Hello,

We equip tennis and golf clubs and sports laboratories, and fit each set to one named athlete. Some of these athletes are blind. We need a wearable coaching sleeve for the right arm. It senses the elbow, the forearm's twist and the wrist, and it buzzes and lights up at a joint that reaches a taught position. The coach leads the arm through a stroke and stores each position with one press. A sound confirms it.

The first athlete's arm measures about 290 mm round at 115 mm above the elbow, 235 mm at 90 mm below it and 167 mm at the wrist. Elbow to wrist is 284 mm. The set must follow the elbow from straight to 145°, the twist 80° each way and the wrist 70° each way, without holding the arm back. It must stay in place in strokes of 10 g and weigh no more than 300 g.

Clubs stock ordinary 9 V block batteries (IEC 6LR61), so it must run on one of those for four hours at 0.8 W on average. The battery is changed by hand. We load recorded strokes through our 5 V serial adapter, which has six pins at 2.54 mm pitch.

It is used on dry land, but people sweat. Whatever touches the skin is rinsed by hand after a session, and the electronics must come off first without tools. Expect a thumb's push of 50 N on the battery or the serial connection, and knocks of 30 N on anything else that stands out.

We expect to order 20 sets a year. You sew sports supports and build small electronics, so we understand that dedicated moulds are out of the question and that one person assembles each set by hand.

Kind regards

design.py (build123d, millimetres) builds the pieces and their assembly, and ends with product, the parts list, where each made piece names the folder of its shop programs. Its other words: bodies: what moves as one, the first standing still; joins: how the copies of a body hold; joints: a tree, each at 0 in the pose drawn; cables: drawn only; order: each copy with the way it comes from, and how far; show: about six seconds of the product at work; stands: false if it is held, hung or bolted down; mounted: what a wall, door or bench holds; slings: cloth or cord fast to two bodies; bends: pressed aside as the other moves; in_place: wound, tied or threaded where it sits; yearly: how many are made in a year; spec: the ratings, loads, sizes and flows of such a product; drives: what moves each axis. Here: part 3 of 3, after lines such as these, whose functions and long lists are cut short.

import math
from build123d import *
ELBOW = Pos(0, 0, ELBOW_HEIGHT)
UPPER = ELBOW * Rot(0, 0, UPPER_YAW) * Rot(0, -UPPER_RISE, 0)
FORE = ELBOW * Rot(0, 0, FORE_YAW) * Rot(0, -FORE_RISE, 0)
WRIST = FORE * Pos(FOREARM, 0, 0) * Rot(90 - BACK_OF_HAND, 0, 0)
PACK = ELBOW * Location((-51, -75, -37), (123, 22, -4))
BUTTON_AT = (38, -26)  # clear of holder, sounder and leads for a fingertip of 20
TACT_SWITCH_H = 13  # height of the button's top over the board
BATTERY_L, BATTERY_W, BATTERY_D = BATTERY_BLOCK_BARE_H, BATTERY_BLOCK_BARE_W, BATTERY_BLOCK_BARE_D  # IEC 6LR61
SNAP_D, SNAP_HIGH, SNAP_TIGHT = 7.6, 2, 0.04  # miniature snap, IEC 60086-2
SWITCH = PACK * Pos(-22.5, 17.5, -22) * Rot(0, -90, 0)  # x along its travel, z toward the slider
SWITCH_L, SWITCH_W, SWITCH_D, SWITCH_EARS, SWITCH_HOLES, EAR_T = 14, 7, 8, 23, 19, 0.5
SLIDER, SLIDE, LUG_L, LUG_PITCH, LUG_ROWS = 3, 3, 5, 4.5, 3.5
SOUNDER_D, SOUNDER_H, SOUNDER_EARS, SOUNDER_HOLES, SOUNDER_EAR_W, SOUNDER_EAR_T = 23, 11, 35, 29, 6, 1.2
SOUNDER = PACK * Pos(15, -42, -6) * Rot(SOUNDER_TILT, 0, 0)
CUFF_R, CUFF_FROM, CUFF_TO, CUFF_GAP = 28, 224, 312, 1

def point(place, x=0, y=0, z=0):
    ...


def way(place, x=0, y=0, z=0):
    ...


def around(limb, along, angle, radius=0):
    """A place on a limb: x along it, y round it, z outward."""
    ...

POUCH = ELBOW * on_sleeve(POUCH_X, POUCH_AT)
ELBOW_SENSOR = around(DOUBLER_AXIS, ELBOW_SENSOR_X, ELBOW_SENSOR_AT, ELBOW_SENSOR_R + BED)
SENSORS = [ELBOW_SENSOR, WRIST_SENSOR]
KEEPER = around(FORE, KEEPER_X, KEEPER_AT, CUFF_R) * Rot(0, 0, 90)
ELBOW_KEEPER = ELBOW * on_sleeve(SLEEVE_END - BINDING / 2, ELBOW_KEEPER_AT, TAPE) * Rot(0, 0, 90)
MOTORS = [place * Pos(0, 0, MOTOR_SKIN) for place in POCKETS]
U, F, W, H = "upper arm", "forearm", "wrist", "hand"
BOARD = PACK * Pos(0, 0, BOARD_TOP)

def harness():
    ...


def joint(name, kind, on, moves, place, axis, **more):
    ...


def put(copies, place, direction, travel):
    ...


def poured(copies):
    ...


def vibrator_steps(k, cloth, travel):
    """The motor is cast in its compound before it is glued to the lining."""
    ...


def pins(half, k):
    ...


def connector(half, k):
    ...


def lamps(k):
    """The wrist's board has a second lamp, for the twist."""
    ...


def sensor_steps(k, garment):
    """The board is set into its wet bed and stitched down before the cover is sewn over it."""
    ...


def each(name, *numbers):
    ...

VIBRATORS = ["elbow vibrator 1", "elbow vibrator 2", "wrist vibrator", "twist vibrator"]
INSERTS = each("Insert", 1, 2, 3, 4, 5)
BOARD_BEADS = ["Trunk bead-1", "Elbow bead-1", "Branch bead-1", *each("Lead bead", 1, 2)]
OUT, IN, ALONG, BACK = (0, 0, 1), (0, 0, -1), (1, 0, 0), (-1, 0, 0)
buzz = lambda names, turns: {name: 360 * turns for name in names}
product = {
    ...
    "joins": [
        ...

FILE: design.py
        # nothing is screwed shut here: the garments grip the arm by their own stretch
        ["Sleeve-1", "Upper arm-1", "clamp"], ["Sleeve-1", "Forearm-1", "clamp"], ["Lower binding-1", "Forearm-1", "clamp"], ["Cuff binding-1", "Wrist-1", "clamp"], ["Cuff binding-2", "Hand-1", "clamp"],
        # each strip is fast at its terminal end only
        ["Elbow strip-1", "Elbow channel-1", "glue"], ["Elbow strip-1", "Strip bead-1", "glue"], ["Strip bead-1", "Elbow channel-1", "glue"], ["Strip bead-1", "Elbow channel-2", "glue"],
        ["Wrist strip-1", "Wrist channel-1", "glue"], ["Wrist strip-1", "Strip bead-2", "glue"], ["Strip bead-2", "Wrist channel-1", "glue"], ["Strip bead-2", "Wrist channel-2", "glue"],
        *[[f"Motor bead-{k}", garment, "glue"] for k, garment in enumerate(("Sleeve-1", "Sleeve-1", "Cuff-1", "Cuff-1"), 1)],
        *[[f"Motor bead-{k}", f"Motor case-{k}", "glue"] for k in (1, 2, 3, 4)],
        # the stitches through each sensor board's corners and its bed are not drawn
        ["Sensor board-1", "Elbow bed-1", "glue"], ["Elbow bed-1", "Doubler-1", "glue"],
        ["Sensor board-2", "Wrist bed-1", "glue"], ["Wrist bed-1", "Cuff-1", "glue"],
        *[[part, f"Sensor board-{k}", "solder"] for k in (1, 2) for part in (*lamps(k), *pins("Socket", k))],
        *[[f"Plug magnet-{k}", f"Socket magnet-{k}", "magnet"] for k in (1, 2, 3, 4)],
        ["Lamp-1", "Elbow cover-1", "glue"], ["Lamp-2", "Wrist cover-1", "glue"], ["Lamp-3", "Wrist cover-1", "glue"],
        ["Backing-1", "Patch-1", "glue"], ["Backing-1", "Hook panel-1", "glue"], ["Eye tie-1", "Backing-1", "tie"],
        *[[insert, "Backing-1", "press"] for insert in INSERTS],  # they are knurled and melted in
        *[[screw, insert, "glue"] for screw, insert in zip(each("Holder screw", 1, 2, 3) + each("Screw", 1, 2), INSERTS)],  # a weak thread locker, which gives way to the driver
        ["Controller-1", "Carrier board-1", "solder"], ["Button body-1", "Carrier board-1", "solder"],
        *[[blob, "Carrier board-1", "glue"] for blob in BOARD_BEADS],
        ["Snap socket-1", "Solder tag-1", "stake"], ["Snap stud-1", "Solder tag-2", "stake"], ["Packer-1", "Holder-1", "glue"],
        ["Fuse-1", "Solder tag-1", "solder"], ["Terminal bead-1", "Holder-1", "glue"], ["Anchor tie-1", "Holder-1", "tie"],
        ["Battery terminals-1", "Snap socket-1", "press"], ["Battery terminals-1", "Snap stud-1", "press"],  # the sockets are slit, and spring over the studs by hand
    ],
    "joints": [
        # the first three are the wearer's, moved and held by muscle; a forearm twists along its whole length
        joint("elbow", "hinge", U, F, FORE, OUT, range=[-13, 132], holds_by="hand", flexes="Elbow strip-1"),  # straight to 145
        joint("twist", "hinge", F, W, FORE * Pos(CUFF_FROM, 0, 0), ALONG, range=[-80, 80], holds_by="hand"),
        joint("wrist", "hinge", W, H, WRIST, (0, 1, 0), range=[-70, 70], holds_by="hand", flexes="Wrist strip-1"),
        *[joint(name, "hinge", on, name, place, OUT) for name, on, place in zip(VIBRATORS, (U, U, W, W), MOTORS)],
        joint("power", "slide", U, "slider", SWITCH, ALONG, range=[0, SLIDE]),
        joint("teach", "slide", U, "button", BOARD * Pos(*BUTTON_AT, TACT_SWITCH_H), IN, range=[0, 0.25]),
    ],
    "slings": [  # they stretch with the joint and never stop it
        *[[cloth, U, F] for cloth in ("Sleeve-1", *each("Elbow channel", 1, 2))], *[[cloth, W, H] for cloth in ("Cuff-1", *each("Wrist channel", 1, 2))],
    ],
    "bends": [["Tab binding-1", "Cuff binding-2"]],  # the soft tab gives as the wrist bends
    "drives": [{"joint": name, "by": [f"Motor case-{k}", f"Motor rotor-{k}"], "rated": 0.00007, "peak": 0.0001, "speed": 54000} for k, name in enumerate(VIBRATORS, 1)],
    # Rails: 9 V from the battery through a 0.5 A fuse on its plus tag, the slide switch, which is also the stop, and a diode (0.09 A mean, 0.3 A peak);
    #   5 V, 0.03 A, from a linear regulator through a diode, for controller, strips and sounder; a serial adapter feeds this rail only;
    #   3 V, 0.5 A at start, from a step-down, for vibrators, lamps and inertial chips.
    # Elbow vibrators: Q1 from pin 3, by the branch. Wrist vibrator: Q2 from pin 5, and twist vibrator: Q4 from pin 9, by the trunk. Sounder: Q3 from pin 6, by its own two leads.
    # Elbow strip: A0, by the branch. Wrist strip: A1, by the trunk. Each divides with 10 kilohm.
    # Inertial chips: two-wire bus on A4 and A5 through level shifters; the elbow's by the sensor bundle, with its ready line on A2; the wrist's by the trunk.
    # Elbow lamp: sunk by pin 10, by the lamp bundle. Wrist lamp: sunk by pin 11, and twist lamp: by pin 8, by the trunk. Teach button: pin 12, on the board.
    # All leads to a garment end in the keyed plug on its sensor board. Each bundle is tied to the pack at one end and held by a keeper at the other.
    # For washing, the plugs are lifted off, the keepers opened, and the pack peeled off whole; the elbow's plug follows it through the pouch. No screw
    #   is turned. On the garments stay potted motors, sealed strips, varnished boards and the sockets' closed faces, which are rinsed by hand and dried.
    "cables": harness(),  # the leads on the skin side are tacked to the lining, and enter pockets and channels between stitches, which are not drawn
    # Pockets and channels are sewn in with the sleeve turned inside out, and on the wrap while it lies flat; each lead is soldered before its bead is poured
    "order": [
        {"group": "wrap", "steps": [
            {"put": ["Cuff-1"]},
            *[step for k in (3, 4) for step in vibrator_steps(k, f"Wrist pocket-{k - 2}", 12)],
            put(["Cuff binding-1"], FORE, BACK, 12), put(["Cuff binding-2"], FORE, ALONG, 12), put(["Thumb loop-1"], FORE, ALONG, 20),
            put(["Wrist channel-2"], WRIST, IN, 12), put(["Wrist strip-1"], WRIST, IN, 12), poured(["Strip bead-2"]), put(["Wrist channel-1"], WRIST, IN, 12),
            *sensor_steps(2, "Wrist"), put(["Keeper-1"], KEEPER, OUT, 15),
            {"group": "tab", "steps": [{"put": ["Tab-1"]}, put(["Tab binding-1"], around(FORE, 0, 0), OUT, 20), put(["Hook tape-1"], around(FORE, 0, 0), IN, 20)]},
            put(["@tab"], around(FORE, 0, 0), OUT, 30),
        ]},
        {"group": "sleeve", "steps": [
            {"put": ["Sleeve-1"]}, put(["Upper binding-1"], UPPER, BACK, 12), put(["Lower binding-1"], FORE, ALONG, 12),
            put(["Loop panel-1"], PACK, OUT, 30), put(["Doubler-1"], ELBOW_SENSOR, OUT, 30), put(["Pouch-1"], POUCH, OUT, 25),  # sewn on ahead of the channel
            *[step for k in (1, 2) for step in vibrator_steps(k, f"Elbow pocket-{k}", 20)],
            put(["Elbow channel-2"], ELBOW, (0, 1, 0), 20), put(["Elbow strip-1"], ELBOW, (0, 1, 0), 20), poured(["Strip bead-1"]), put(["Elbow channel-1"], ELBOW, (0, 1, 0), 20),
            *sensor_steps(1, "Elbow"), put(["Elbow keeper-1"], ELBOW_KEEPER, OUT, 15),
        ]},
        {"group": "pack", "steps": [
            {"put": ["Backing-1"]}, put(INSERTS, PACK, OUT, 10), put(["Hook panel-1"], PACK, IN, 20), put(["Patch-1"], PACK, OUT, 50),
            put(["Switch frame-1", "Switch case-1", "Switch slider-1", *each("Switch lug", 1, 2, 3, 4, 5, 6)], SWITCH, OUT, 20),
            put(each("Tapping screw", 1, 2), SWITCH, OUT, 12),
            {"group": "board", "steps": [{"put": ["Carrier board-1"]}, put(["Controller-1"], PACK, OUT, 15), put(["Button body-1", "Teach button-1"], PACK, OUT, 15), poured(BOARD_BEADS)]},
            put(["@board"], PACK, OUT, 30),
            {"group": "sounder", "steps": [{"put": ["Bracket-1"]}, put(["Sounder-1"], SOUNDER, OUT, 15), put(each("Tapping screw", 3, 4), SOUNDER, OUT, 15)]},
            put(["@sounder"], PACK, OUT, 30), put(each("Screw", 1, 2), PACK, OUT, 20),
            {"group": "holder", "steps": [{"put": ["Holder-1"]}, put(each("Solder tag", 1, 2), PACK, ALONG, 10), put(["Snap socket-1", "Snap stud-1"], PACK, BACK, 10),
                                          put(["Fuse-1"], PACK, ALONG, 10), poured(["Terminal bead-1"])]},
            put(["@holder"], PACK, OUT, 30), put(each("Holder screw", 1, 2, 3), PACK, OUT, 25),
            {"put": ["Anchor tie-1", "Eye tie-1"], "in_place": "tied"}, put(["Packer-1"], PACK, ALONG, 20),
        ]},
        {"put": ["Upper arm-1", "Forearm-1", "Wrist-1", "Hand-1"]},
        put(["@sleeve"], FORE, ALONG, 600),
        put(["@wrap"], FORE, ALONG, 240),  # the wrap is opened, laid round the wrist and hooked shut
        put(["@pack"], PACK, OUT, 50),
        *[put(connector("Plug", k), place, OUT, 12) for k, place in enumerate(SENSORS, 1)],
        {"put": ["Large tie-1", "Trunk tie-1", "Branch tie-1"], "in_place": "tied"},

        {"put": [*each("Trunk wrap", *range(1, 7)), *each("Branch wrap", *range(1, 8))], "in_place": "wound"},
        # a hand tilts the battery onto its snaps and rocks its foot down past the foam
        {"put": ["Battery-1", "Battery terminals-1"], "path": [list(way(PACK, -1) * (SNAP_HIGH + 0.1)), list(way(PACK, z=1) * 30)]},
    ],
    "show": [
        {"move": {"power": SLIDE}, "seconds": 0.4},
        {"move": {"elbow": 55, "twist": -40, "wrist": -22}, "seconds": 1.3},
        {"move": {"teach": 0.25}, "seconds": 0.2},
        {"move": {"teach": 0, "elbow": -5, "twist": 45, "wrist": 28}, "seconds": 1.4},
        {"move": {"elbow": 55, "twist": -40, "wrist": -22}, "seconds": 1.4},
        {"light": True, "move": buzz(VIBRATORS, 8), "seconds": 0.9, "steady": True},
        {"move": {"elbow": 0, "twist": 0, "wrist": 0}, "seconds": 1},
    ],
    "stands": False,
    "mounted": ["Upper arm-1"],  # it hangs from the wearer's shoulder
    "spec": {
        "grams": 228, "volts": 9, "watts": 0.8, "run_hours": 4,
        "loads": [  # a thumb on the battery's far end, and knocks on sounder and switch
            {"on": "Holder-1", "newtons": 50, "way": list(way(PACK, *IN)), "at": list(point(PACK, BATTERY_L - 4))},
            {"on": "Sounder-1", "newtons": 30, "way": list(way(SOUNDER, *IN)), "at": list(point(SOUNDER, z=SOUNDER_H))},
            {"on": "Switch frame-1", "newtons": 30, "way": list(way(SWITCH, *IN)), "at": list(point(SWITCH, SWITCH_L / 2))},
        ],
    },
}
